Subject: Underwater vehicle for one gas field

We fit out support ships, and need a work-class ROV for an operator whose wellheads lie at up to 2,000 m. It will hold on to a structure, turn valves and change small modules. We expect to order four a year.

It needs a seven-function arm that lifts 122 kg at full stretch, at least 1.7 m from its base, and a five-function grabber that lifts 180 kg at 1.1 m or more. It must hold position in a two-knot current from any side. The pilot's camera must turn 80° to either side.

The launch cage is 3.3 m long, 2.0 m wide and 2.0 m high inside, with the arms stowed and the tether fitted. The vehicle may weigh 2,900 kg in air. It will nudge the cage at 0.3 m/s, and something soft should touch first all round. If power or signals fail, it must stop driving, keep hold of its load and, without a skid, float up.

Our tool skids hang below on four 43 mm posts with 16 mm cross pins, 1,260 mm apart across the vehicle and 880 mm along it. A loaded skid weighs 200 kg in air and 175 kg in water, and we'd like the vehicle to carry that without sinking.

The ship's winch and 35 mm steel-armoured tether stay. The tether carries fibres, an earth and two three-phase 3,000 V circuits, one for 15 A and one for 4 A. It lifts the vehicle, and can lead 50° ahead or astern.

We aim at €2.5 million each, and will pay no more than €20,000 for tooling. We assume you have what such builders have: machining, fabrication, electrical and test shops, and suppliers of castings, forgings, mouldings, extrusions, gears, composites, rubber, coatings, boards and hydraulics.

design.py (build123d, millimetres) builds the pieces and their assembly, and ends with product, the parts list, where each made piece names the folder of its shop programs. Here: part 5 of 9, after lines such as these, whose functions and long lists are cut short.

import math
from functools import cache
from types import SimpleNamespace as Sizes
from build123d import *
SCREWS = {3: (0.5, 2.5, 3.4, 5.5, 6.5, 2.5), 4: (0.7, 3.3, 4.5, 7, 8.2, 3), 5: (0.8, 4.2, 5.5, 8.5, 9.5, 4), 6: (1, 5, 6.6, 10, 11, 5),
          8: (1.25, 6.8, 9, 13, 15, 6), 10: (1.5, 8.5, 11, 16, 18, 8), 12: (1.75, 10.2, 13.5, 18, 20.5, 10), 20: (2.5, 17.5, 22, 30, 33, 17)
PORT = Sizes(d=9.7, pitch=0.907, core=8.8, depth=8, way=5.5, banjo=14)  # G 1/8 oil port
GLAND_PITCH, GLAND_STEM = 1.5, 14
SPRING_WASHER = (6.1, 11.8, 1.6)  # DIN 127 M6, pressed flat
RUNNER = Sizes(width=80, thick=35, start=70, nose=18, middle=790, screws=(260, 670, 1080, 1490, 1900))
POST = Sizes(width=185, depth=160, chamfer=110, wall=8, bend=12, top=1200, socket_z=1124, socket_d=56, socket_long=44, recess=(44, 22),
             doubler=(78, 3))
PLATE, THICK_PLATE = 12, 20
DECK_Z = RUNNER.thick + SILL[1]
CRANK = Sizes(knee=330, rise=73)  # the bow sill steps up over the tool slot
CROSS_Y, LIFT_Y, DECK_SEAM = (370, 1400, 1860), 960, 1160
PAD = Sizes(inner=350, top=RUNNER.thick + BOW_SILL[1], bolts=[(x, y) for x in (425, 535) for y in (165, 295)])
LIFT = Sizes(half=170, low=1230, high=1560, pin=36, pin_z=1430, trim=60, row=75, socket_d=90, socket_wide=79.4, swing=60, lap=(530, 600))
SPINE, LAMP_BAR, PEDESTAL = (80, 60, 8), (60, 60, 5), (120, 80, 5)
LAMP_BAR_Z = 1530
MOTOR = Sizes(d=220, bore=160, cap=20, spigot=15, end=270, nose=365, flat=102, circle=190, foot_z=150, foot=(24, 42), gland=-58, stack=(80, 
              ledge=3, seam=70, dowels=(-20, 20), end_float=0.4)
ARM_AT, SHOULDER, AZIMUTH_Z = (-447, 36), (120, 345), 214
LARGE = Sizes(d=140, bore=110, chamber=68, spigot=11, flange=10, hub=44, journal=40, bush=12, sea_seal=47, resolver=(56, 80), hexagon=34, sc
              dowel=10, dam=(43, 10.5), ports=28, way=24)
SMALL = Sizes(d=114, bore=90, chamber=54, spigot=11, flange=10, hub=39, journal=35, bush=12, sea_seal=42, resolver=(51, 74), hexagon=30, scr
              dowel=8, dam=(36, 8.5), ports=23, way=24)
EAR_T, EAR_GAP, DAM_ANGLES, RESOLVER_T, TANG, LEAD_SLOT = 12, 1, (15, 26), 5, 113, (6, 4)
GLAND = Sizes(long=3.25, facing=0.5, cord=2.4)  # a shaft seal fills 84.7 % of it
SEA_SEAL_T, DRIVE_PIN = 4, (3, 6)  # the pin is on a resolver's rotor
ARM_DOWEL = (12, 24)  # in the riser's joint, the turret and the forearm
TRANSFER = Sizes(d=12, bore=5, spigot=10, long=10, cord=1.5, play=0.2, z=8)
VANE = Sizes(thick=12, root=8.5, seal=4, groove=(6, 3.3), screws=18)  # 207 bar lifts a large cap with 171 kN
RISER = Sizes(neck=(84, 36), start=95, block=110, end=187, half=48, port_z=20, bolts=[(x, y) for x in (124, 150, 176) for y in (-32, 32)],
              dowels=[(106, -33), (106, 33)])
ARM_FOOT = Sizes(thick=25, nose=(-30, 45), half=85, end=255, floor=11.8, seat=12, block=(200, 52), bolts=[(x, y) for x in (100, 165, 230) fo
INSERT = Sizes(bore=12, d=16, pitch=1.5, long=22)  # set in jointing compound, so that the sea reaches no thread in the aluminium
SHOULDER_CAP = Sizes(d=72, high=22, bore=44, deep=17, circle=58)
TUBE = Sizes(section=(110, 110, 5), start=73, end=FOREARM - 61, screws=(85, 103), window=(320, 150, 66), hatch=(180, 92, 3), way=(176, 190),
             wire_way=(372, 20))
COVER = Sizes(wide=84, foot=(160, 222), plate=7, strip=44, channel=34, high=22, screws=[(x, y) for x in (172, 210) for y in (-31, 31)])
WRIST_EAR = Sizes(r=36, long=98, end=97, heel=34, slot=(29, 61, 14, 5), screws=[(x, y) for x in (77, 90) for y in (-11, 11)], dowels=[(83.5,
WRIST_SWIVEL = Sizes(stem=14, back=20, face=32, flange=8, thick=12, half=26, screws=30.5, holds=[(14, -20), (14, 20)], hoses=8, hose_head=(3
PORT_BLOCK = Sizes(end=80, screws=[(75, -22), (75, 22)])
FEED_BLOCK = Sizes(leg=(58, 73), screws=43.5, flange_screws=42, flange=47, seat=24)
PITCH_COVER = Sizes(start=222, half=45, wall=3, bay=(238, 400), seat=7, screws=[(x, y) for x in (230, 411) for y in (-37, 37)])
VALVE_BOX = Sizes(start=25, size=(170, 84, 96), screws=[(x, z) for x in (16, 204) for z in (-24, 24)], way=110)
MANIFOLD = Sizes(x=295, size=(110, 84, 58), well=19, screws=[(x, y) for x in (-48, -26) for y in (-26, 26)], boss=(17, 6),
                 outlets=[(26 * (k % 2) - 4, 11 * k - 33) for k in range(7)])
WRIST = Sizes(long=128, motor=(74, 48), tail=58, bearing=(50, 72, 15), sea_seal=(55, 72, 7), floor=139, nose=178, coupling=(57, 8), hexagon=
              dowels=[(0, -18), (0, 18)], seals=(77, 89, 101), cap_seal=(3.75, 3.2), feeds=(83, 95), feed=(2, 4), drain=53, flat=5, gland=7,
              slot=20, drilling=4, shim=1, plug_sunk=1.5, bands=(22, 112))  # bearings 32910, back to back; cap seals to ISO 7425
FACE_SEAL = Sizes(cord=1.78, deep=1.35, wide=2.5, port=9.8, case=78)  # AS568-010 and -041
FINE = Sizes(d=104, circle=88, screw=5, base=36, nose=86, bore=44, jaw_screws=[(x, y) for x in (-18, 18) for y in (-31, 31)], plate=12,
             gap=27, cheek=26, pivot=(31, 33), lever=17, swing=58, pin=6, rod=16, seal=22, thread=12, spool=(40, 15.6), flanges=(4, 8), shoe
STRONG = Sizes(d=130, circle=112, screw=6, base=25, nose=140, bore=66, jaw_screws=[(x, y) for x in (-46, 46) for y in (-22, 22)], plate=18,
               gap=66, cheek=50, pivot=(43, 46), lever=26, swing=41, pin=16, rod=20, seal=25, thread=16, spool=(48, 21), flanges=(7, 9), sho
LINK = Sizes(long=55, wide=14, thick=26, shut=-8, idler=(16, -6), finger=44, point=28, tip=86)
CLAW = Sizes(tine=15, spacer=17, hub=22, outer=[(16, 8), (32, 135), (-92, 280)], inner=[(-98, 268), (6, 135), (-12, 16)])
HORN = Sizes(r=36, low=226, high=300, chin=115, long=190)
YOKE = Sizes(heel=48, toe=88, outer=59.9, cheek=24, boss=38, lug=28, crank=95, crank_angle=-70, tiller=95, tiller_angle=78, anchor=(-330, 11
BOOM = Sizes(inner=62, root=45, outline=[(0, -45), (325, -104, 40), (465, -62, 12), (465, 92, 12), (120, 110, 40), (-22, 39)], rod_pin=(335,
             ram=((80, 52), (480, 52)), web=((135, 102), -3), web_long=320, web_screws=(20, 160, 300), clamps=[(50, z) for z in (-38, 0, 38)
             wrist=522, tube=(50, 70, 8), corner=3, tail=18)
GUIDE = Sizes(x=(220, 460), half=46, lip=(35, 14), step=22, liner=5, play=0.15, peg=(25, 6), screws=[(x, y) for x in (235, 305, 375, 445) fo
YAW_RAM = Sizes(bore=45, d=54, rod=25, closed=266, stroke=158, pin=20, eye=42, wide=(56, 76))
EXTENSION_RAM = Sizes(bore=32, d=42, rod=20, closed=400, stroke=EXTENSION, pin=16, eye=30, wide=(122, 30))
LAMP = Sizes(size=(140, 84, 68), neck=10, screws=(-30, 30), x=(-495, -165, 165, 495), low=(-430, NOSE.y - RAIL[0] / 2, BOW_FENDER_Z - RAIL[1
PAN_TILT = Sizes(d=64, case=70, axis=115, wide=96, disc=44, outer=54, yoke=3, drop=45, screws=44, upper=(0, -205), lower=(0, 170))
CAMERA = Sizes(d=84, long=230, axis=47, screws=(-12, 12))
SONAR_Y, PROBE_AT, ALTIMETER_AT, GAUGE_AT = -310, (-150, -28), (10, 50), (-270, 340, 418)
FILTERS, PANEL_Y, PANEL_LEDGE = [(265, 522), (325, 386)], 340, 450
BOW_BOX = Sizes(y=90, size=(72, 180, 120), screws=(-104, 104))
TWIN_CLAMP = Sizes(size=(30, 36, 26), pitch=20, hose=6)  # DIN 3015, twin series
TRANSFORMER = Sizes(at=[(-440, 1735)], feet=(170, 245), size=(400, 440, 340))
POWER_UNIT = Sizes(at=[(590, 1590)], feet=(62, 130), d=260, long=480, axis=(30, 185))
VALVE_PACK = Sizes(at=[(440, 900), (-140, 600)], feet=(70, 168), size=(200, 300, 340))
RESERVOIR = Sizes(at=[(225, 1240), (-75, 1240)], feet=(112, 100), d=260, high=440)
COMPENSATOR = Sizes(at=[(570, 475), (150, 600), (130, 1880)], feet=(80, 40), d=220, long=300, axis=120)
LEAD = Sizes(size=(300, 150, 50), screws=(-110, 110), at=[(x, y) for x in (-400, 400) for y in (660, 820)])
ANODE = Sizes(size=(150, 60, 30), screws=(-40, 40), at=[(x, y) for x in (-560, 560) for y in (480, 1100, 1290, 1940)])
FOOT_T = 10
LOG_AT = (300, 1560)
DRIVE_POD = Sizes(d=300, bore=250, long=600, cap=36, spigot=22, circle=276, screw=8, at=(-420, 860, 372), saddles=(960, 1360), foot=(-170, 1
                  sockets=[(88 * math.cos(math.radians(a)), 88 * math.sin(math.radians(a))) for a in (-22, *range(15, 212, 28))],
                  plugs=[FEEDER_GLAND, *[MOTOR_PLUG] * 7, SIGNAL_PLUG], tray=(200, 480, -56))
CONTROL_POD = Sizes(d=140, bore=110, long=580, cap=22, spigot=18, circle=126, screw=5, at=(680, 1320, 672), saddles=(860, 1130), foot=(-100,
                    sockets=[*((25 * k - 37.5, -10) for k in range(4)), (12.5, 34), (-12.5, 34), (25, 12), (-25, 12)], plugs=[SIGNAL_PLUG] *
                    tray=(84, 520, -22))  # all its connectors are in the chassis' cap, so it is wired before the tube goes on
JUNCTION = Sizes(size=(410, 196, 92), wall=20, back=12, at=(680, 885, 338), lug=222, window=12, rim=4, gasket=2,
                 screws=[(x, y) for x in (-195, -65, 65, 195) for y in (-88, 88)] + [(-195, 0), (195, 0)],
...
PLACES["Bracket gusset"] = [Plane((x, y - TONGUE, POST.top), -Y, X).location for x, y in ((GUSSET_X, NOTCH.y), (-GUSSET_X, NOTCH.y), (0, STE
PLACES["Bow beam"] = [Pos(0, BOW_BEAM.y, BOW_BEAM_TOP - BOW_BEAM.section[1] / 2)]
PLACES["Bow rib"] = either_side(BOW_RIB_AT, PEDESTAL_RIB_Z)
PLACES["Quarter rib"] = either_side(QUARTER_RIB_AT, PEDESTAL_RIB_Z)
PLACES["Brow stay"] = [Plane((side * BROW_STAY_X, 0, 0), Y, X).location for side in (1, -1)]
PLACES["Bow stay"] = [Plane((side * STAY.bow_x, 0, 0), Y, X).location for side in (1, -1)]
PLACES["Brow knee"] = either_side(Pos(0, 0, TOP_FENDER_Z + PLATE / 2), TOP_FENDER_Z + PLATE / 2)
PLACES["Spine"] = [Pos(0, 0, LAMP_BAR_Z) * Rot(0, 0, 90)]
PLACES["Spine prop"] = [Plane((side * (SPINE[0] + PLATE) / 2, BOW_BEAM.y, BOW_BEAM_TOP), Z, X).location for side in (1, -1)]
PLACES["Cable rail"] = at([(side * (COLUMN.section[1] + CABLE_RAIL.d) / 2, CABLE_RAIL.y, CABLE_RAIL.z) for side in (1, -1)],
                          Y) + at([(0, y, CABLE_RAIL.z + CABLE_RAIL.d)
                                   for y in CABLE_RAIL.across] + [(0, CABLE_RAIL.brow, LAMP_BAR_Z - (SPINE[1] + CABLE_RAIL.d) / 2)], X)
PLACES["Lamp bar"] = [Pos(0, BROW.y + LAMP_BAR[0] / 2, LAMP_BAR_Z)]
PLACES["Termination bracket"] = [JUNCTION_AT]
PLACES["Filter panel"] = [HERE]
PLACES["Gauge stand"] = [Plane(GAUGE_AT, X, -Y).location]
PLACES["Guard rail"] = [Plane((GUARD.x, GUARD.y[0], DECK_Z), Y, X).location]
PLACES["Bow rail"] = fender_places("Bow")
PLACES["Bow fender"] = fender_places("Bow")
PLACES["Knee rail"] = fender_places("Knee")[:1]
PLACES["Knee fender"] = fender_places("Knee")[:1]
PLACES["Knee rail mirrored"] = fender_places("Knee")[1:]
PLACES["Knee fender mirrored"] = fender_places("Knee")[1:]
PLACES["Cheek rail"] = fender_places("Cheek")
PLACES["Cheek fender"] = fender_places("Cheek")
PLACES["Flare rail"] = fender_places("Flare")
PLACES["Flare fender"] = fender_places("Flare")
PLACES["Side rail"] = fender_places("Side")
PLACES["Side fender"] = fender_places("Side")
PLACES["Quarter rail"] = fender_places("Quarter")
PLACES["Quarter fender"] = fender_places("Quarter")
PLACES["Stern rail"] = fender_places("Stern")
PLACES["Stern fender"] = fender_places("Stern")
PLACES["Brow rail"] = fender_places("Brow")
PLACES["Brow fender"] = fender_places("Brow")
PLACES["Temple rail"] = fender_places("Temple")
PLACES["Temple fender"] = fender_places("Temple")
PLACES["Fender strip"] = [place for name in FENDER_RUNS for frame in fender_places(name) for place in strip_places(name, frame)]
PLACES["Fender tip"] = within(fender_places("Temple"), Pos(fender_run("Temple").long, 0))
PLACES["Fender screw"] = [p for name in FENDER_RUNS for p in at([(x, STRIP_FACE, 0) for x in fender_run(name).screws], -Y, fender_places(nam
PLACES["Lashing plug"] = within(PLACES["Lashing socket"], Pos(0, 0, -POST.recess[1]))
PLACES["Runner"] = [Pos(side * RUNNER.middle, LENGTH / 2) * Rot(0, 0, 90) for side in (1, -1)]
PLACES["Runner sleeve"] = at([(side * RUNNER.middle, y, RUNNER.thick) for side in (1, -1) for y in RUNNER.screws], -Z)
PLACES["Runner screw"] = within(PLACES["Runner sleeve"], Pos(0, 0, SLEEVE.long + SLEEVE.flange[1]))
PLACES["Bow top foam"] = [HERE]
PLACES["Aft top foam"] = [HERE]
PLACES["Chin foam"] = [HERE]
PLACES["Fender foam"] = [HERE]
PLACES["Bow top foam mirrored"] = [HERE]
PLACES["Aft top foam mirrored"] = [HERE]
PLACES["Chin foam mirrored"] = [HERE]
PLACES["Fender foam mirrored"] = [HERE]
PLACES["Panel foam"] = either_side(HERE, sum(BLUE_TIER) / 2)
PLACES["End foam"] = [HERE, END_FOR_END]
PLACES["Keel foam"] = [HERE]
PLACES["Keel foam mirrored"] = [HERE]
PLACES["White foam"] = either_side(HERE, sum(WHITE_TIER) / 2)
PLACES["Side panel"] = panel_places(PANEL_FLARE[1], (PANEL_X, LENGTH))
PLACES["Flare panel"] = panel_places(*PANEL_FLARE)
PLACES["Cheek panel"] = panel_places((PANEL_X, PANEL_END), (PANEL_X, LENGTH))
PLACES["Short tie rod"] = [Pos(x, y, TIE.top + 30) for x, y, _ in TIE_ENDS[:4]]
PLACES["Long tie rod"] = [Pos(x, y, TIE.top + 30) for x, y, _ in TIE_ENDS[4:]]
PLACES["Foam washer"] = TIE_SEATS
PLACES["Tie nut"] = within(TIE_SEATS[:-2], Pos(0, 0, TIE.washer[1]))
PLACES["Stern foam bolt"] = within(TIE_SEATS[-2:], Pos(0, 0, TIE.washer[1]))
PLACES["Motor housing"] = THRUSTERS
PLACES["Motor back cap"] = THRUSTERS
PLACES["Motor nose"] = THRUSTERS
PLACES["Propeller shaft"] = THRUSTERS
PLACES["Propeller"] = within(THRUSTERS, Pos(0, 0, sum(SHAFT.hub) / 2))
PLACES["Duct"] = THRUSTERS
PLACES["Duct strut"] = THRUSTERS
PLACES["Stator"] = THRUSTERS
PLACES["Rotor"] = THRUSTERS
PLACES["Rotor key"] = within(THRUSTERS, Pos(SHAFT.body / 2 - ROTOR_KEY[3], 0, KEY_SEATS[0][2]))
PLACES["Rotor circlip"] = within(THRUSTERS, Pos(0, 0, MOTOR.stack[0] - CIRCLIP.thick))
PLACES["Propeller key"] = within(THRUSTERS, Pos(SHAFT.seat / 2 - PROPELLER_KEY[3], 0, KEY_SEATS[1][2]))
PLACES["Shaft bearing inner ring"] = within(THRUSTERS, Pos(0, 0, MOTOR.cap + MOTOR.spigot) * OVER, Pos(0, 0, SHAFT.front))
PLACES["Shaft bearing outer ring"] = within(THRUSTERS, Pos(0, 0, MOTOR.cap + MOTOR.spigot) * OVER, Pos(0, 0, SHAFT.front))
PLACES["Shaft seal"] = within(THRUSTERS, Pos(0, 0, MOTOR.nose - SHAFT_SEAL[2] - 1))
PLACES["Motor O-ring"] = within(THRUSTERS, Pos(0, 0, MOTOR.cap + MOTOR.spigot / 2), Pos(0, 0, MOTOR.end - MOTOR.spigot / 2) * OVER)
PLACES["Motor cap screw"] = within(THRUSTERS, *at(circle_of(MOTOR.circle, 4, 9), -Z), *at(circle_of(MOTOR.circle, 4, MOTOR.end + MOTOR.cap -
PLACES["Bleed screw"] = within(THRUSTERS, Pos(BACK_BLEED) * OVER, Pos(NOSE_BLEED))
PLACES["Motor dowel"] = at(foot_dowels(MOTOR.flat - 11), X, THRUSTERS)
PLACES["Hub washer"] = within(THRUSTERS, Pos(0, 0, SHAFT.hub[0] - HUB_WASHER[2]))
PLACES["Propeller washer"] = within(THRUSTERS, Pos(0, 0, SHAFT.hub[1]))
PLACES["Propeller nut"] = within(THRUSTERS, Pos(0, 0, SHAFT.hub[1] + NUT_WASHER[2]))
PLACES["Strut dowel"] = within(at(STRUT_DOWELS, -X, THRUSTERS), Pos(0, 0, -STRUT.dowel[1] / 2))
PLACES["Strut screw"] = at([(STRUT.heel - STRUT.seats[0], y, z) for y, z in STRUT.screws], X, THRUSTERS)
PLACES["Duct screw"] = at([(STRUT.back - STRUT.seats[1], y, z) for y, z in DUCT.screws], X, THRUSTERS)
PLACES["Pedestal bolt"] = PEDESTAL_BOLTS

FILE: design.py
PLACES["Bracket bolt"] = at(foot_bolts(TONGUE), X, UPRIGHT_THRUSTERS)
PLACES["Motor connector"] = at([(MOTOR.gland, 0, 0)], -Z, THRUSTERS)
PLACES["Large vane cap"] = both_faces(LARGE_HOUSINGS, half_housing(LARGE))
PLACES["Large vane shaft"] = LARGE_SHAFTS
PLACES["Large vane seal"] = LARGE_SHAFTS
PLACES["Large dam"] = LARGE_HOUSINGS
PLACES["Large dam seal"] = LARGE_HOUSINGS
PLACES["Large dam dowel"] = at(dam_dowels(LARGE, -40), Z, LARGE_HOUSINGS)
PLACES["Large cap O-ring"] = within(both_faces(LARGE_HOUSINGS, half_housing(LARGE) - LARGE.spigot / 2), OVER)
PLACES["Large shaft seal"] = within(PLACES["Large vane cap"], Pos(0, 0, -LARGE.spigot))
PLACES["Large cap screw"] = at(circle_of(LARGE.circle, VANE.screws, LARGE.flange - LARGE.screw - 0.2), Z, PLACES["Large vane cap"])
PLACES["Large vane bush"] = within(PLACES["Large vane cap"], Pos(0, 0, GLAND.long - LARGE.spigot))
PLACES["Large resolver rotor"] = one_face(LARGE_SHAFTS, half_joint(LARGE) - EAR_GAP - RESOLVER_T + 0.25, (0, 1))
PLACES["Large resolver stator"] = one_face(LARGE_HOUSINGS, half_joint(LARGE) - EAR_GAP - RESOLVER_T + 0.25, (0, 1))
PLACES["Large sea seal"] = within(PLACES["Large vane cap"], Pos(0, 0, LARGE.flange - SEA_SEAL_T))
PLACES["Large thrust washer"] = both_faces(LARGE_SHAFTS, half_joint(LARGE) - EAR_GAP)
PLACES["Small vane cap"] = both_faces(SMALL_HOUSINGS, half_housing(SMALL))
PLACES["Small vane shaft"] = SMALL_SHAFTS
PLACES["Small vane seal"] = SMALL_SHAFTS
PLACES["Small dam"] = SMALL_HOUSINGS
PLACES["Small dam seal"] = SMALL_HOUSINGS
PLACES["Small dam dowel"] = at(dam_dowels(SMALL, -35), Z, SMALL_HOUSINGS)
PLACES["Small cap O-ring"] = within(both_faces(SMALL_HOUSINGS, half_housing(SMALL) - SMALL.spigot / 2), OVER)
PLACES["Small shaft seal"] = within(PLACES["Small vane cap"], Pos(0, 0, -SMALL.spigot))
PLACES["Small cap screw"] = at(circle_of(SMALL.circle, VANE.screws, SMALL.flange - SMALL.screw - 0.2), Z, PLACES["Small vane cap"])
PLACES["Small vane bush"] = within(PLACES["Small vane cap"], Pos(0, 0, GLAND.long - SMALL.spigot))
PLACES["Small resolver rotor"] = one_face(SMALL_SHAFTS, half_joint(SMALL) - EAR_GAP - RESOLVER_T + 0.25, (1, 1))
PLACES["Small resolver stator"] = one_face(SMALL_HOUSINGS, half_joint(SMALL) - EAR_GAP - RESOLVER_T + 0.25, (1, 1))
PLACES["Small sea seal"] = within(PLACES["Small vane cap"], Pos(0, 0, SMALL.flange - SEA_SEAL_T))
PLACES["Small thrust washer"] = both_faces(SMALL_SHAFTS, half_joint(SMALL) - EAR_GAP)
PLACES["Azimuth housing"] = LARGE_HOUSINGS[:1]
PLACES["Elbow housing"] = LARGE_HOUSINGS[1:]
PLACES["Pitch housing"] = SMALL_HOUSINGS[:1]
PLACES["Yaw housing"] = SMALL_HOUSINGS[1:]
PLACES["Yaw oil plug"] = at(YAW_WAYS, X, SMALL_HOUSINGS[1:]) + at([YAW_CROSSING], -Y, SMALL_HOUSINGS[1:])
PLACES["Arm foot"] = [ARM_FOOT_AT]
PLACES["Arm foot bolt"] = at(level(ARM_FOOT.bolts, RISER_Z[0] - ARM_FOOT.seat), Z, [ARM_FOOT_AT])
PLACES["Riser insert"] = at(level(RISER.bolts, RISER_Z[1] - INSERT.long - 0.5), Z, [ARM_FOOT_AT])
PLACES["Riser bolt"] = at(level(RISER.bolts, 0), Z, LARGE_HOUSINGS[:1])
PLACES["Riser dowel"] = at(level(RISER.dowels, RISER_Z[1] - 13), Z, [ARM_FOOT_AT])
PLACES["Turret top"] = [ARM * Pos(0, 0, AZIMUTH_Z + half_joint(LARGE))]
PLACES["Turret bottom"] = [ARM * Pos(0, 0, AZIMUTH_Z - half_joint(LARGE) - EAR_T)]
PLACES["Turret cheek"] = [ARM * Pos(0, y) for _, y in TURRET_SCREWS[:2]]
PLACES["Turret screw"] = at(level(TURRET_SCREWS, 0), -Z, PLACES["Turret bottom"])
PLACES["Turret dowel"] = at(level(TURRET_DOWELS, ARM_DOWEL[1]), -Z, PLACES["Turret bottom"])
PLACES["Turret pin"] = SHOULDER_RAM_AT[:1]
PLACES["Shoulder pin"] = [UPPER_AT * OVER]
PLACES["Upper arm pin"] = both_faces(SHOULDER_RAM_AT[1:], SWIVEL_Z)[1:]
PLACES["Upper arm nut"] = both_faces(SHOULDER_RAM_AT[1:], SWIVEL_Z)[:1]
PLACES["Upper arm port plate"] = [UPPER_AT]
PLACES["Upper arm starboard plate"] = [UPPER_AT]
PLACES["Back web"] = [BACK_WEB_AT]
PLACES["Belly web"] = [UPPER_AT * WEB_PLACES[1]]
PLACES["Web screw"] = [p for side in (1, -1) for p in at(level(WEB_SCREWS, side * (SWIVEL_Z - 6)), side * Z, [UPPER_AT])]
PLACES["Shoulder bush"] = within(both_faces([UPPER_AT], half_joint(LARGE)), OVER)
PLACES["Shoulder cap"] = both_faces([UPPER_AT], SWIVEL_Z)
PLACES["Shoulder cap screw"] = at(circle_of(SHOULDER_CAP.circle, 3, SHOULDER_CAP.high - 6), Z, PLACES["Shoulder cap"])
PLACES["Shoulder resolver rotor"] = both_faces([UPPER_AT], SWIVEL_Z + 3)[:1]
PLACES["Shoulder resolver stator"] = both_faces([UPPER_AT], SWIVEL_Z + 3)[:1]
PLACES["Forearm"] = [FORE_AT]
PLACES["Forearm screw"] = [p for side in (1, -1) for p in at([(x, side * TUBE.section[0] / 2, z) for x, z in TUBE_SCREWS], side * Y, [FORE_AT])]
PLACES["Forearm dowel"] = [at([(x, side * (TUBE.section[0] / 2 - ARM_DOWEL[1]), z)], side * Y, [FORE_AT])[0] for x, z in TUBE_DOWELS for side in (1, -1)]
PLACES["Forearm hatch"] = both_faces([FORE_AT], TUBE.section[0] / 2)[1:]
PLACES["Hatch screw"] = at(level(HATCH_SCREWS, TUBE.hatch[2]), Z, PLACES["Forearm hatch"])
PLACES["Elbow cover"] = [ELBOW_COVER_AT]
PLACES["Elbow cover screw"] = at(level(COVER.screws, COVER.plate - 5), Z, [ELBOW_COVER_AT])
PLACES["Upper arm cover"] = [UPPER_AT * DUCT_COVER_PLACE]
PLACES["Upper arm cover screw"] = at(level(DUCT_COVER_SCREWS, COVER.plate - 4), Z, PLACES["Upper arm cover"])
PLACES["Wrist ear"] = one_face(SMALL_SHAFTS, half_joint(SMALL), (0, 1))
PLACES["Ear screw"] = at(level(WRIST_EAR.screws, EAR_T - 6), Z, both_faces(SMALL_SHAFTS, half_joint(SMALL)))
PLACES["Ear dowel"] = at(level(WRIST_EAR.dowels, -9), Z, both_faces(SMALL_SHAFTS, half_joint(SMALL)))
PLACES["Ported ear"] = PORTED_EARS
PLACES["Port block"] = PORTED_EARS
PLACES["Port block screw"] = at(level(PORT_BLOCK.screws + WRIST_SWIVEL.holds, EAR_T + WRIST_SWIVEL.thick), Z, PORTED_EARS)
PLACES["Pitch ear O-ring"] = lane_rings(ear_ports(OIL_LANES, 0), -Z, PORTED_EARS[0]) + lane_rings(ear_ports(OIL_LANES, EAR_T), Z, PORTED_EARS[0])
PLACES["Pitch swivel O-ring"] = lane_rings(block_ports(OIL_LANES), -X, PORTED_EARS[0])
PLACES["Pitch swivel body"] = PORTED_EARS[:1]
PLACES["Pitch swivel stem"] = [SMALL_HOUSINGS[0] * OVER]
PLACES["Yaw ear O-ring"] = lane_rings(ear_ports(WRIST_LANES, 0), -Z, PORTED_EARS[1]) + lane_rings(ear_ports(WRIST_LANES, EAR_T), Z, PORTED_EARS[1])
PLACES["Yaw swivel O-ring"] = lane_rings(block_ports(WRIST_LANES), -X, PORTED_EARS[1])
PLACES["Yaw swivel body"] = PORTED_EARS[1:]
PLACES["Yaw swivel stem"] = SMALL_HOUSINGS[1:]
PLACES["Swivel flange screw"] = (at(flange_screws(WRIST_SWIVEL.face - WRIST_SWIVEL.flange, WRIST_SWIVEL.screws, BLOCK_MIDDLE), -X, PORTED_EARS)
                                 + at(flange_screws(WRIST_SWIVEL.face - WRIST_SWIVEL.flange, FEED_BLOCK.flange_screws, sum(STEM_Z) / 2), -X, SMALL_HOUSINGS[1:]))
PLACES["Yaw feed block"] = SMALL_HOUSINGS[1:]
PLACES["Feed block O-ring"] = lane_rings(FEED_PORTS[0], Z, SMALL_HOUSINGS[1]) + lane_rings(FEED_PORTS[1], -X, SMALL_HOUSINGS[1])
PLACES["Feed block screw"] = at(level(FEED_SCREWS, STEM_Z[1] + FEED_BLOCK.seat), -Z, SMALL_HOUSINGS[1:])
PLACES["Pitch cover"] = both_faces([FORE_AT], TUBE.section[0] / 2)[:1]
PLACES["Pitch cover screw"] = at(level(PITCH_COVER.screws, COVER.high - PITCH_COVER.seat), Z, PLACES["Pitch cover"])
PLACES["Valve box"] = [BACK_WEB_AT * Pos(0, EAR_T / 2)]
PLACES["Valve box screw"] = at([(x, EAR_T / 2 + 8, z) for x, z in VALVE_BOX.screws], Y, [BACK_WEB_AT])
PLACES["Forearm manifold"] = [MANIFOLD_AT]
PLACES["Manifold screw"] = at(level(MANIFOLD.screws, TUBE.section[2]), Z, [MANIFOLD_AT])
PLACES["Elbow tube"] = at(tang_ports(LARGE, sum(TRANSFER_SPANS[0]) / 2, TRANSFER.z), X, [FORE_AT])
PLACES["Pitch tube"] = at(tang_ports(SMALL, sum(TRANSFER_SPANS[1]) / 2, TRANSFER.z), X, [FORE_AT])
PLACES["Tube O-ring"] = [p for name, (start, end) in zip(("Elbow tube", "Pitch tube"), TRANSFER_SPANS)
                         for p in both_faces(PLACES[name], (end - start + TRANSFER.long) / 2 - TRANSFER.play)]
PLACES["Swivel body"] = LARGE_SHAFTS
PLACES["Swivel stem"] = LARGE_HOUSINGS
PLACES["Shoulder cylinder barrel"] = SHOULDER_RAM_AT[:1]
PLACES["Shoulder cylinder rod"] = SHOULDER_RAM_AT[1:]
PLACES["Boom cylinder barrel"] = BOOM_RAM_AT[:1]
PLACES["Boom cylinder rod"] = BOOM_RAM_AT[1:]
PLACES["Yaw cylinder barrel"] = YAW_RAM_AT[:1]
PLACES["Yaw cylinder rod"] = YAW_RAM_AT[1:]
PLACES["Extension cylinder barrel"] = EXTENSION_RAM_AT[:1]
PLACES["Extension cylinder rod"] = EXTENSION_RAM_AT[1:]
PLACES["Wrist base"] = WRISTS[:1]
PLACES["Wrist housing"] = WRISTS[:1]
PLACES["Spindle"] = ROLLS[:1]
PLACES["Piston"] = ROLLS[:1]
PLACES["Piston O-ring"] = within(ROLLS[:1], Pos(0, 0, WRIST.floor + 5) * OVER)
PLACES["Rod seal"] = within(JAWS[:1], Pos(0, 0, -WRIST.gland))
PLACES["Spool"] = within(ROLLS[:1], Pos(0, 0, spool_z(FINE)))
PLACES["Jaw body"] = JAWS[:1]
PLACES["Wrist screw"] = at(circle_of(FINE.circle, 4, -15), -Z, WRISTS[:1])
PLACES["Jaw screw"] = at(level(FINE.jaw_screws, FINE.plate), Z, JAWS[:1])
PLACES["Gland O-ring"] = within(JAWS[:1], Pos(0, 0, -WRIST.gland / 2) * OVER)
PLACES["Grabber wrist base"] = WRISTS[1:]
PLACES["Grabber wrist housing"] = WRISTS[1:]
PLACES["Grabber spindle"] = ROLLS[1:]
PLACES["Grabber piston"] = ROLLS[1:]
PLACES["Grabber piston O-ring"] = within(ROLLS[1:], Pos(0, 0, WRIST.floor + 5) * OVER)
PLACES["Grabber rod seal"] = within(JAWS[1:], Pos(0, 0, -WRIST.gland))

PLACES["Grabber spool"] = within(ROLLS[1:], Pos(0, 0, spool_z(STRONG)))
PLACES["Grabber jaw body"] = JAWS[1:]
PLACES["Grabber wrist screw"] = at(circle_of(STRONG.circle, 4, -15), -Z, WRISTS[1:])
PLACES["Grabber jaw screw"] = at(level(STRONG.jaw_screws, FINE.plate), Z, JAWS[1:])
PLACES["Grabber gland O-ring"] = within(JAWS[1:], Pos(0, 0, -WRIST.gland / 2) * OVER)
PLACES["Roll motor"] = WRISTS[:1]
PLACES["Roll motor shaft"] = ROLLS[:1]
PLACES["Grabber roll motor"] = WRISTS[1:]
PLACES["Grabber roll motor shaft"] = ROLLS[1:]
PLACES["Roll motor screw"] = at(level(MOTOR_SCREWS, WRIST.motor[1] - MOTOR_SEAT), Z, WRISTS)
PLACES["Port O-ring"] = [p for frame, points in zip(WRISTS, (ROLL_PORTS, MOTOR_PORTS)) for p in at(level(points, FACE_SEAL.cord / 2 - FACE_SEAL.deep), Z, [frame])]
PLACES["Jaw way O-ring"] = lane_rings(level(JAW_PORTS, 0), Z, WRISTS[0])
PLACES["Case O-ring"] = within(WRISTS, Pos(0, 0, FACE_SEAL.cord / 2 - FACE_SEAL.deep))
PLACES["Bearing shim"] = within(ROLLS, Pos(0, 0, WRIST.tail))
PLACES["Coupling"] = within(ROLLS, Pos(0, 0, WRIST.tail - WRIST.coupling[1]))
PLACES["Coupling screw"] = at(circle_of(WRIST.circle, 4, 5), -Z, PLACES["Coupling"])
PLACES["Coupling dowel"] = at(level(WRIST.dowels, WRIST.tail + 8), -Z, ROLLS)
PLACES["Wrist bearing inner ring"] = within(WRISTS, Pos(0, 0, WRIST.tail + WRIST.bearing[2]) * OVER, Pos(0, 0, FRONT_BEARING))
PLACES["Wrist bearing outer ring"] = within(WRISTS, Pos(0, 0, WRIST.tail + WRIST.bearing[2]) * OVER, Pos(0, 0, FRONT_BEARING))
PLACES["Feed seal"] = within(ROLLS, *(Pos(0, 0, z + 1.4) * OVER for z in WRIST.seals[::-1]))
PLACES["Wrist sea seal"] = within(WRISTS, Pos(0, 0, WRIST.long - WRIST.sea_seal[2]))
PLACES["Wrist oil plug"] = within(at(JAW_CROSSINGS, X, WRISTS[:1]), Pos(0, 0, -JAW_WAYS.sunk[1]))
PLACES["Wrist end plug"] = at(level(JAW_WAYS.at, WRIST.long - JAW_WAYS.sunk[0]), Z, WRISTS[:1])
PLACES["Spindle oil plug"] = [p for roll, size in zip(ROLLS, (FINE, STRONG))
                              for p in within(at(spindle_plugs(size), X, [roll]), Pos(0, 0, -WRIST.plug_sunk)) + at([(size.bore / 2 + 7, 0, WRIST.nose)], Z, [roll])]
PLACES["Spindle tail plug"] = at([TAIL_PLUG], -Z, ROLLS)
PLACES["Jaw crank"] = JAW_PIVOTS
PLACES["Jaw shoe"] = within(JAW_PIVOTS, Pos(*lever_nose(FINE)))
PLACES["Jaw shoe pin"] = within(PLACES["Jaw shoe"], Pos(0, 0, -FINE.shoe_pin / 2))
PLACES["Jaw idler"] = within(JAW_PIVOTS, Pos(*LINK.idler))
PLACES["Finger"] = within(JAW_PIVOTS, Pos(*LINK_TIP))
PLACES["Jaw pivot pin"] = within(JAW_PIVOTS, Pos(0, 0, -25), Pos(*LINK.idler, -25))
PLACES["Finger pin"] = within(PLACES["Finger"], Pos(0, 0, -20), Pos(*LINK.idler, -20))
PLACES["Claw"] = within(CLAW_PIVOTS, Pos(0, 0, 0.5 - CLAW.spacer - CLAW.tine), Pos(0, 0, 0.5))
PLACES["Claw spacer"] = within(CLAW_PIVOTS, Pos(0, 0, 0.5 - CLAW.spacer), Pos(0, 0, 0.5 + CLAW.tine))
PLACES["Claw shoe"] = within(CLAW_PIVOTS, Pos(*lever_nose(STRONG), 0.5))
PLACES["Claw shoe pin"] = within(PLACES["Claw shoe"], Pos(0, 0, -STRONG.shoe_pin / 2))
PLACES["Claw pin"] = CLAW_PIVOTS
PLACES["Grabber foot"] = [GRABBER]
PLACES["Grabber horn"] = [GRABBER]
PLACES["Anchor post"] = [GRABBER * Pos(*YOKE.anchor)]
PLACES["Grabber foot bolt"] = at(level(PAD.bolts, FOOT_TOP), Z)
PLACES["Yoke plate"] = within([GRABBER], Pos(0, 0, YOKE_Z[0] - THICK_PLATE), Pos(0, 0, YOKE_Z[1]))
PLACES["Yoke cheek"] = [GRABBER * Pos(0, side * (YOKE.outer - YOKE.cheek / 2)) for side in (-1, 1)]
PLACES["Kingpin bush"] = both_faces([GRABBER * Pos(0, 0, YAW_RAM_Z)], (HORN.high - HORN.low) / 2)
PLACES["Boom bush"] = both_faces([BOOM_AT], YOKE.outer)
PLACES["Boom plate"] = [BOOM_AT]
PLACES["Boom plate mirrored"] = [BOOM_AT]
PLACES["Boom web"] = [BOOM_WEB_AT]
PLACES["Boom tie"] = [BOOM_AT * Pos(*BOOM.tie)]
PLACES["Boom screw"] = [p for side in (1, -1) for p in at(level(BOOM_SCREWS, side * (BOOM_OUTER - 6)), side * Z, [BOOM_AT])]
PLACES["Boom guide"] = both_faces([BOOM_AT])
PLACES["Guide liner"] = both_faces([BOOM_AT])
PLACES["Guide screw"] = at(level(GUIDE.screws, BOOM_OUTER), Z, PLACES["Boom guide"])
PLACES["Inner boom"] = [BOOM_AT]
PLACES["Ram lug"] = [BOOM_AT * Pos(0, 0, side * (EXTENSION_RAM.wide[1] / 2 + 5.5)) for side in (1, -1)]
PLACES["Yoke pin"] = BOOM_RAM_AT[:1]
PLACES["Kingpin"] = both_faces([GRABBER * Pos(0, 0, YAW_RAM_Z)], KINGPIN_GRIP / 2)[:1]
PLACES["Kingpin nut"] = both_faces([GRABBER * Pos(0, 0, YAW_RAM_Z)], KINGPIN_GRIP / 2)[1:]
PLACES["Tiller pin"] = both_faces(YAW_RAM_AT[1:], KINGPIN_GRIP / 2)[:1]
PLACES["Tiller pin nut"] = both_faces(YAW_RAM_AT[1:], KINGPIN_GRIP / 2)[1:]
PLACES["Boom pivot pin"] = both_faces([BOOM_AT], BOOM_GRIP / 2)[1:]
PLACES["Boom pivot pin nut"] = both_faces([BOOM_AT], BOOM_GRIP / 2)[:1]
PLACES["Boom rod pin"] = both_faces(BOOM_RAM_AT[1:], BOOM_GRIP / 2)[1:]
PLACES["Boom rod pin nut"] = both_faces(BOOM_RAM_AT[1:], BOOM_GRIP / 2)[:1]
PLACES["Extension base pin"] = both_faces(EXTENSION_RAM_AT[:1], BOOM_GRIP / 2)[1:]
PLACES["Extension base pin nut"] = both_faces(EXTENSION_RAM_AT[:1], BOOM_GRIP / 2)[:1]
PLACES["Extension rod pin"] = both_faces(EXTENSION_RAM_AT[1:], LUG_GRIP / 2)[1:]
PLACES["Extension rod pin nut"] = both_faces(EXTENSION_RAM_AT[1:], LUG_GRIP / 2)[:1]
PLACES["Lift pin"] = both_faces(at([(0, LIFT_Y, LIFT.pin_z)], X), LIFT_GRIP / 2)[:1]
PLACES["Lift pin nut"] = both_faces(at([(0, LIFT_Y, LIFT.pin_z)], X), LIFT_GRIP / 2)[1:]
PLACES["Anchor pin"] = [YAW_RAM_AT[0] * Pos(0, 0, YAW_RAM.wide[0] / 2 + 0.5)]
PLACES["Drive pod tube"] = [DRIVE_POD_AT]
PLACES["Drive pod cap"] = [DRIVE_POD_AT]
PLACES["Drive pod blank"] = [DRIVE_POD_AT * Pos(0, 0, DRIVE_POD.long) * OVER]
PLACES["Drive pod tray"] = [DRIVE_POD_AT]
PLACES["Drive pod saddle"] = [Pos(0, y - DRIVE_POD.at[1]) * DRIVE_POD_AT for y in DRIVE_POD.saddles]
PLACES["Drive pod clamp"] = [Pos(0, y - DRIVE_POD.at[1]) * DRIVE_POD_AT for y in DRIVE_POD.saddles]
PLACES["Drive pod clamp screw"] = at(clamp_screws(DRIVE_POD, 13), Y, PLACES["Drive pod clamp"])
PLACES["Drive pod O-ring"] = within([DRIVE_POD_AT, DRIVE_POD_AT * Pos(0, 0, DRIVE_POD.long) * Rot(0, 180, 0)], Pos(0, 0, 4), Pos(0, 0, 10))
PLACES["Drive pod screw"] = at(circle_of(DRIVE_POD.circle, 4, -24), -Z, [DRIVE_POD_AT, DRIVE_POD_AT * Pos(0, 0, DRIVE_POD.long) * Rot(0, 180, 0)])
PLACES["Drive pod connector"] = DRIVE_SOCKETS[1:8]
PLACES["Feeder penetrator"] = DRIVE_SOCKETS[:1]
PLACES["Drive control connector"] = DRIVE_SOCKETS[8:]
PLACES["Control pod tube"] = [CONTROL_POD_AT]
PLACES["Control pod cap"] = [CONTROL_POD_AT]
PLACES["Control pod blank"] = [CONTROL_POD_AT * Pos(0, 0, CONTROL_POD.long) * OVER]
PLACES["Control pod tray"] = [CONTROL_POD_AT]
PLACES["Control pod saddle"] = [Pos(0, y - CONTROL_POD.at[1]) * CONTROL_POD_AT for y in CONTROL_POD.saddles]
PLACES["Control pod clamp"] = [Pos(0, y - CONTROL_POD.at[1]) * CONTROL_POD_AT for y in CONTROL_POD.saddles]
PLACES["Control pod clamp screw"] = at(clamp_screws(CONTROL_POD, 13), Y, PLACES["Control pod clamp"])
PLACES["Control pod O-ring"] = within([CONTROL_POD_AT, CONTROL_POD_AT * Pos(0, 0, CONTROL_POD.long) * Rot(0, 180, 0)], Pos(0, 0, 4), Pos(0, 0, 10))
PLACES["Control pod screw"] = at(circle_of(CONTROL_POD.circle, 4, -15), -Z, [CONTROL_POD_AT, CONTROL_POD_AT * Pos(0, 0, CONTROL_POD.long) * Rot(0, 180, 0)])
PLACES["Control pod connector"] = CONTROL_SOCKETS[:5]
PLACES["Fibre connector"] = [CONTROL_SOCKETS[5], TERMINATION_SOCKETS[3]]
PLACES["Lamp connector"] = CONTROL_SOCKETS[6:7]
PLACES["Mains connector"] = CONTROL_SOCKETS[7:]
PLACES["Pod vent valve"] = at([(0, 0, -DRIVE_POD.cap)], -Z, [DRIVE_POD_AT]) + at([(0, 0, -CONTROL_POD.cap)], -Z, PLACES["Control pod blank"])
PLACES["Drive pod bridge"] = within([DRIVE_POD_AT], *(Pos(0, 0, INVERTERS.z + 60 * (k - 1.5)) for k in range(4)))
PLACES["Control pod bridge"] = [CONTROL_POD_AT * Pos(0, 0, SUPPLY.z)]
PLACES["Inverter stack"] = [DRIVE_POD_AT]
PLACES["Inverter stack screw"] = at(tray_screws(DRIVE_POD, INVERTERS), -Y, [DRIVE_POD_AT])
PLACES["Power supply"] = [CONTROL_POD_AT]
PLACES["Power supply screw"] = at(tray_screws(CONTROL_POD, SUPPLY), -Y, [CONTROL_POD_AT])
PLACES["Multiplexer"] = [CONTROL_POD_AT]
PLACES["Multiplexer screw"] = at(tray_screws(CONTROL_POD, MULTIPLEXER), -Y, [CONTROL_POD_AT])
PLACES["Main board"] = [MAIN_BOARD_AT]
PLACES["Main board standoff"] = at(level(MAIN_BOARD.holes, -MAIN_BOARD.lift), Z, [MAIN_BOARD_AT])
PLACES["Main board screw"] = at(level(MAIN_BOARD.holes, BOARD_T), Z, [MAIN_BOARD_AT])
PLACES["Arm board"] = [ARM_BOARD_AT]
PLACES["Arm board standoff"] = at(level(ARM_BOARD.holes, -ARM_BOARD.lift), Z, [ARM_BOARD_AT])
PLACES["Arm board screw"] = at(level(ARM_BOARD.holes, BOARD_T), Z, [ARM_BOARD_AT])
PLACES["Board potting"] = [ARM_BOARD_AT]
PLACES["Termination box"] = [JUNCTION_AT]
PLACES["Termination gasket"] = [JUNCTION_AT * Pos(0, 0, JUNCTION.size[2])]
PLACES["Termination window"] = [JUNCTION_AT * Pos(0, 0, WINDOW_Z)]
PLACES["Termination rim"] = [JUNCTION_AT * Pos(0, 0, WINDOW_Z + JUNCTION.window)]
PLACES["Window screw"] = at(level(JUNCTION.screws, JUNCTION.rim), Z, PLACES["Termination rim"])
PLACES["Termination box screw"] = at(level(JUNCTION_LUGS, JUNCTION.back), Z, [JUNCTION_AT])
PLACES["Terminal rail"] = [JUNCTION_AT * Pos(0, 0, JUNCTION.floor)]
PLACES["Terminal rail screw"] = at(level(TERMINALS.screws, TERMINALS.base[2]), Z, PLACES["Terminal rail"])
PLACES["Tail gland"] = TERMINATION_SOCKETS[:1]
PLACES["Feed gland"] = TERMINATION_SOCKETS[1:3]
PLACES["Box bleed screw"] = at([JUNCTION_BLEED], Y, [JUNCTION_AT])
PLACES["Earth washer"] = at(EARTH_POINTS, Z, [JUNCTION_AT])
PLACES["Earth screw"] = within(PLACES["Earth washer"], Pos(0, 0, SPRING_WASHER[2]))
PLACES["Tether socket"] = [Pos(0, LIFT_Y, LIFT.pin_z)]
PLACES["Tether cone"] = PLACES["Tether socket"]
PLACES["Bend stiffener"] = PLACES["Tether socket"]
PLACES["Transformer"] = on_deck(TRANSFORMER)
PLACES["Pump motor"] = on_deck(POWER_UNIT)
PLACES["Pump"] = on_deck(POWER_UNIT)
PLACES["Pump accumulator"] = at([ACCUMULATOR_AT], X, on_deck(POWER_UNIT))
PLACES["Pump motor rotor"] = at([(POWER_UNIT.axis[0], POWER_UNIT.long / 2, POWER_UNIT.axis[1])], Y, on_deck(POWER_UNIT))
PLACES["Pump rotor"] = PLACES["Pump motor rotor"]
PLACES["Pump screw"] = at(PUMP_SCREWS, Y, on_deck(POWER_UNIT))
PLACES["Banjo"] = wrist_banjos(WRISTS[1], STRONG, (-25, -90, 0, 90, 25))
PLACES["Outlet banjo"] = within([MANIFOLD_AT], *(Pos(x, y, MANIFOLD.boss[1]) for x, y in MANIFOLD.outlets))

PLACES["Nipple"] = at([MOTOR_PORT], -Z, THRUSTERS) + at(tang_ports(LARGE, RISER.block, RISER.port_z), X, LARGE_HOUSINGS[:1]) + at([JUNCTION_PORT], -X, [JUNCTION_AT])
PLACES["Hose clamp"] = [Pos(*p) * Rot(0, 0, -90) for p in PANEL_CLAMPS] + [BOOM_WEB_AT * Plane((x, EAR_T / 2, z), X, Y).location for x, z in BOOM.clamps]
PLACES["Hose clamp screw"] = within(PLACES["Hose clamp"], Pos(0, 0, TWIN_CLAMP.size[2]))
PLACES["Bow box"] = [Pos(0, BOW_BOX.y, LAMP_BAR_Z - SPINE[1] / 2)]
PLACES["Bow box screw"] = at([(0, y, -8) for y in BOW_BOX.screws], -Z, PLACES["Bow box"])
PLACES["Valve pack"] = on_deck(VALVE_PACK)
PLACES["Reservoir"] = on_deck(RESERVOIR)
PLACES["Blue compensator"] = on_deck(COMPENSATOR)[:1]
PLACES["Compensator"] = on_deck(COMPENSATOR)[1:]
PLACES["Deck bolt"] = at(level(DECK_BOLTS, DECK_Z + FOOT_T), Z)
PLACES["Oil filter"] = [Pos(x, PANEL_Y, z) for x, z in FILTERS]
PLACES["Filter screw"] = at(FILTER_SCREWS, Y)
PLACES["Gauge"] = [Plane(GAUGE_AT, X, -Y).location]
PLACES["Gauge dial"] = [Plane(GAUGE_AT, X, -Y).location]
PLACES["Lamp"] = LAMPS
PLACES["Lamp lens"] = LAMPS
PLACES["Lamp screw"] = at([(x, 0, LAMP_BAR[1]) for x in LAMP.screws], Z, LAMPS)
PLACES["Flood lamp"] = [Pos(*LAMP.low)]
PLACES["Flood lamp screw"] = at([(x, 0, -38) for x in LAMP.screws], -Z, PLACES["Flood lamp"])
PLACES["Pan case"] = PANS
PLACES["Pan head"] = PANS
PLACES["Tilt shaft"] = TILTS
PLACES["Pan screw"] = at([(0, side * PAN_TILT.screws, -8) for side in (-1, 1)], -Z, PANS)
PLACES["Camera yoke"] = YOKES
PLACES["Camera yoke screw"] = within(YOKES, *at(CAMERA_YOKE_SCREWS[0], -X), *at(CAMERA_YOKE_SCREWS[1], X))
PLACES["Camera screw"] = at(CAMERA_SCREWS, Y, YOKES)
PLACES["Pilot camera"] = within(YOKES[:1], Pos(0, -PAN_TILT.drop - PAN_TILT.yoke - CAMERA.axis, YOKE_WIDE / 2))
PLACES["Tool camera"] = within(YOKES[1:], Pos(0, -PAN_TILT.drop - PAN_TILT.yoke - CAMERA.axis, YOKE_WIDE / 2))
PLACES["Sonar"] = [Pos(0, SONAR_Y, LAMP_BAR_Z + SPINE[1] / 2)]
PLACES["Sonar screw"] = at([(0, y, 8) for y in (-56, 56)], Z, PLACES["Sonar"])
PLACES["Depth probe"] = [Pos(*PROBE_AT, POST.top)]
PLACES["Altimeter"] = [Pos(*ALTIMETER_AT, RUNNER.thick + CRANK.rise)]
PLACES["Altimeter screw"] = at([(x, 0, -8) for x in (-50, 50)], -Z, PLACES["Altimeter"])
PLACES["Doppler log"] = [Pos(*LOG_AT, UNDER_DECK)]
PLACES["Log screw"] = at(level(LOG_BOLTS, UNDER_DECK - 8), -Z)
PLACES["Trim lead"] = on_deck(LEAD, UNDER_DECK)
PLACES["Anode"] = on_deck(ANODE, UNDER_DECK)
PLACES["Ingot screw"] = at(level(LEAD_BOLTS + ANODE_BOLTS, UNDER_DECK - 2 * FOOT_T), -Z)

# Free lengths of each cable and hose, between its ends and holds
FREE_LENGTHS = {
    "Tether": [241], "Tether tail": [700, 1275, 760], "Transformer feed": [1245], "Pump feed": [216], "Inverter feed": [1155], "Pod feed": [430, 320, 570],
    "Fibre": [750], "Thruster 1": [705, 570], "Thruster 2": [615, 570], "Thruster 3": [890, 560, 1000], "Thruster 4": [830, 560, 1000],
    "Thruster 5": [680, 620, 540], "Thruster 6": [750], "Thruster 7": [680, 560, 545], "Stator 1 leads": [125], "Stator 2 leads": [125],
    "Stator 3 leads": [125], "Stator 4 leads": [125], "Stator 5 leads": [125], "Stator 6 leads": [125], "Stator 7 leads": [125], "Tail loom": [155],
    "Transformer loom": [150], "Pump loom": [150], "Box earth": [100], "Frame earth": [165], "Fibre splice 1": [195], "Fibre splice 2": [155],
    "Inverter loom 1": [160], "Inverter loom 2": [160], "Inverter loom 3": [160], "Inverter loom 4": [160], "Inverter loom 5": [160],
    "Inverter loom 6": [160], "Inverter loom 7": [160], "Inverter loom 8": [160], "Inverter loom 9": [160], "Port 1 loom": [165], "Port 2 loom": [160],
    "Port 3 loom": [160], "Port 4 loom": [165], "Board supply": [85], "Uplink": [280], "Mains loom": [350], "Lamp loom": [350], "Video loom": [365, 170],
    "Fibre patch": [365, 185], "Drive control": [285, 580, 355, 765], "Grabber valves": [705], "Arm valves": [300, 375, 1000], "Doppler log": [1115],
    "Altimeter": [495], "Lamp trunk": [415, 640, 280, 1250], "Video trunk": [460, 495, 280, 1250], "Lamp 1": [410, 155, 170], "Lamp 2": [425],
    "Lamp 3": [425], "Lamp 4": [410, 155, 165], "Flood lamp": [455, 280], "Sonar": [360], "Pilot camera drive": [180], "Pilot camera": [380],
    "Depth probe": [335], "Tool camera drive": [1470, 665], "Tool camera": [1520, 155, 505], "Motor oil 1": [640, 420], "Motor oil 2": [610, 430],
    "Motor oil 3": [610], "Motor oil 4": [680], "Motor oil 5": [490, 520], "Motor oil 6": [505, 250, 465], "Motor oil 7": [715], "Suction": [750],
    "Pressure": [1930], "Filter link": [285], "Filtered oil": [375], "Pressure link": [830], "Grabber return": [260], "Arm return": [390],
    "Reservoir link": [565], "Gauge line": [635], "Termination oil": [200], "Valve pack oil": [235], "Transformer oil": [230], "Pump motor oil": [355],
    "Arm pack oil": [340], "Bow box oil": [375, 1225], "Arm pressure line": [695], "Arm return line": [665], "Arm bus line": [660], "Arm drain line": [680],
    "Turret pressure line": [550], "Turret return line": [550], "Turret bus line": [500], "Azimuth 1": [495], "Azimuth 2": [550], "Azimuth resolver": [600],
    "Shoulder resolver": [170], "Shoulder 1": [290], "Shoulder 2": [290], "Upper arm pressure": [710], "Upper arm return": [715], "Upper arm bus": [705],
    "Forearm pressure": [290], "Forearm return": [275], "Forearm bus": [265], "Valve coils": [55], "Elbow resolver": [240], "Pitch resolver": [150],
    "Roll resolver": [130], "Roll resolver link": [240], "Wrist yaw 1": [175], "Wrist yaw 2": [145], "Wrist jaw 1": [175], "Wrist roll 1": [150],
    "Wrist drain": [175], "Wrist roll 2": [150], "Wrist jaw 2": [175], "Forearm drain": [280], "Upper arm drain": [710], "Turret drain": [580],
    "Pack drain": [400], "Boom 1": [425, 830], "Boom 2": [425, 835], "Extension 1": [430, 820],
    "Extension 2": [430, 820], "Grabber yaw 1": [440, 355], "Grabber yaw 2": [445, 340], "Grabber jaw 1": [425, 810, 895], "Grabber roll 1": [425, 810, 740],
    "Grabber drain": [435, 850, 725], "Grabber roll 2": [435, 815, 740], "Grabber jaw 2": [440, 850, 880],
}

COPIES, ROLES = {}, {}


def pool(name, *roles):
    """One standard part serves in all these roles; each role keeps its own copies."""
    places = []
    for role in roles:
        ROLES[role] = [f"{name}-{len(places) + k + 1}" for k in range(len(PLACES[role]))]
        places += PLACES.pop(role)
    PLACES[name] = places


pool("Motor dowel", "Motor dowel", "Strut dowel")
pool("Riser dowel", "Riser dowel", "Turret dowel", "Forearm dowel")
pool("Elbow cover screw", "Elbow cover screw", "Pitch cover screw")
pool("Spindle tail plug", "Spindle tail plug", "Wrist end plug")
pool("Swivel screw", "Port block screw", "Swivel flange screw", "Feed block screw")
pool("Wrist swivel body", "Pitch swivel body", "Yaw swivel body")
pool("Lane O-ring", *(f"{seat} O-ring" for seat in ("Pitch ear", "Pitch swivel", "Feed block", "Yaw ear", "Yaw swivel", "Jaw way")))


def placed(name, shape):
    copies = {f"{name}-{k}": place * shape for k, place in enumerate(PLACES[name], 1)}
    COPIES.update(copies)
    return list(copies.values())


def every(*names):
    """All copies of these pieces or roles; a name with a number is that copy alone."""
    return [copy for name in names for copy in ROLES.get(name) or [f"{name}-{k + 1}" for k in range(len(PLACES.get(name, ())))] or [name]]


def share(k, count, *names):
    """The copies that belong to unit k of so many like units."""
    return [copy for name in names for size in [len(every(name)) // count] for copy in every(name)[k * size:(k + 1) * size]]


def spot(frame, *point):
    return [round(c, 3) for c in (frame * Pos(*point)).position]


def heading(frame, way=Z):
    return [round(c, 6) for c in (frame * Pos(way)).position - frame.position]


def threads(d, points, way, length, male=False):
    pitch = SCREWS[d][0] if d in SCREWS else PORT.pitch if d == PORT.d else d / 8
    return [{"male": male, "d": d, "pitch": pitch, "from": tuple(Vector(p)), "to": tuple(Vector(p) + way * length)} for p in points]


def stem_thread(size):
    return [{**threads(size[0], ORIGIN, -Z, GLAND_STEM, male=True)[0], "pitch": GLAND_PITCH}]


@cache
def bounds(copy):
    return COPIES[copy].bounding_box(optimal=False)


def touch(a, b):
    gaps = [*(bounds(a).min - bounds(b).max), *(bounds(b).min - bounds(a).max)]
    return a != b and max(gaps) < 0.6 and COPIES[a].distance_to(COPIES[b]) < 0.6


def joined(how, partners):
    """Joins each copy of a piece to those copies of its partners that it touches."""
    return [[a, b, how] for name, others in partners.items() for a in every(name) for b in every(*others) if touch(a, b)]


def seated(how, seats):
    """Joins the copies of each piece, in equal shares, to those of the piece that they sit in or on."""
    return [[copy, seat, how] for name, others in seats.items() for k, seat in enumerate(every(*others)) for copy in share(k, len(every(*others)), name)]


def joint(name, on, moves, frame, limits=None, kind="hinge", way=Z):
    return {"name": name, "type": kind, "on": on, "moves": moves, "at": spot(frame), "axis": heading(frame, way), **({"range": limits} if limits else {})}


def loop(first, second, frame, **words):
    return {"between": [first, second], "at": spot(frame), "axis": heading(frame), **words}


def drive(name, by, rated, peak, speed, brake=True):
    return {"joint": name, "by": every(*by), "rated": rated, "peak": peak, "speed": speed, "brake": brake}


def put(names, *moves, frame=HERE):
    """A step of assembly; the moves lead from the place outward, in the frame's axes."""
    step, ways = {"put": every(names) if isinstance(names, str) else every(*names)}, [heading(frame, Vector(move)) for move in moves]
    if len(moves) == 1:
        return {**step, "from": heading(frame, Vector(moves[0]).normalized()), "travel": round(Vector(moves[0]).length)}
    return {**step, "path": ways} if moves else step


def in_turn(names, travel, way=Z):
    """Each copy comes in along its own axis; those that come the same way share a step."""
    steps = {}
    for copy in every(names) if isinstance(names, str) else every(*names):
        steps.setdefault((copy.rsplit("-", 1)[0], *(round(c, 4) + 0.0 for c in heading(place_of(copy), way))), []).append(copy)
    return [put(copies, Vector(key[1:]) * travel) for key, copies in steps.items()]


def singly(names, *moves):
    return [put(copy, *moves) for copy in (every(names) if isinstance(names, str) else every(*names))]


def bolted_down(name, k, *moves, lift=30):
    """Deck unit k, and its four bolts."""
    return [put(name, *moves), *singly(every("Deck bolt")[4 * k:4 * k + 4], lift * Z)]


def group(name, *steps):
    return {"group": name, "steps": list(steps)}


def thruster_steps(k):
    def fit(name, move=None, *more, pick=slice(None)):
        return put([name + f" {k + 1}"] if name[0] == "@" else share(k, 7, name, *more)[pick], *([move] if move else []), frame=THRUSTERS[k])
    back, front = slice(0, None, 2), slice(1, None, 2)
    return [group(f"motor back {k + 1}", fit("Motor back cap"), fit("Motor O-ring", 20 * Z, pick=back), fit("Motor connector", -30 * Z),
                  *in_turn(f"Nipple-{k + 1}", 20)),
            group(f"motor nose {k + 1}", fit("Motor nose"), fit("Motor O-ring", -20 * Z, pick=front), fit("Shaft seal", 20 * Z)),
            group(f"rotor {k + 1}", fit("Propeller shaft"), fit("Rotor key", 30 * X), fit("Rotor", -220 * Z), fit("Rotor circlip", -60 * Z),
                  fit("Shaft bearing inner ring", -30 * Z, "Shaft bearing outer ring", pick=back),
                  fit("Shaft bearing inner ring", 170 * Z, "Shaft bearing outer ring", pick=front)),
            group(f"strut {k + 1}", fit("Duct strut"), fit("Strut dowel", -20 * X)),
            group(f"thruster {k + 1}", fit("Motor housing"), fit("Stator", 240 * Z), fit("@motor back", -40 * Z), fit("@rotor", 280 * Z),
                  fit("@motor nose", 240 * Z),
                  *in_turn(share(k, 7, "Motor cap screw", "Bleed screw", "Motor dowel"), 60), fit("Hub washer", 110 * Z), fit("Propeller key", 120 * X),
                  fit("@strut", 100 * X), fit("Strut screw", 120 * X), put(f"Duct-{k + 1}", -12 * X, 130 * Z, frame=THRUSTERS[k]), fit("Duct screw", 40 * X),
                  fit("Propeller", 110 * Z), fit("Propeller washer", 40 * Z), fit("Propeller nut", 40 * Z))]
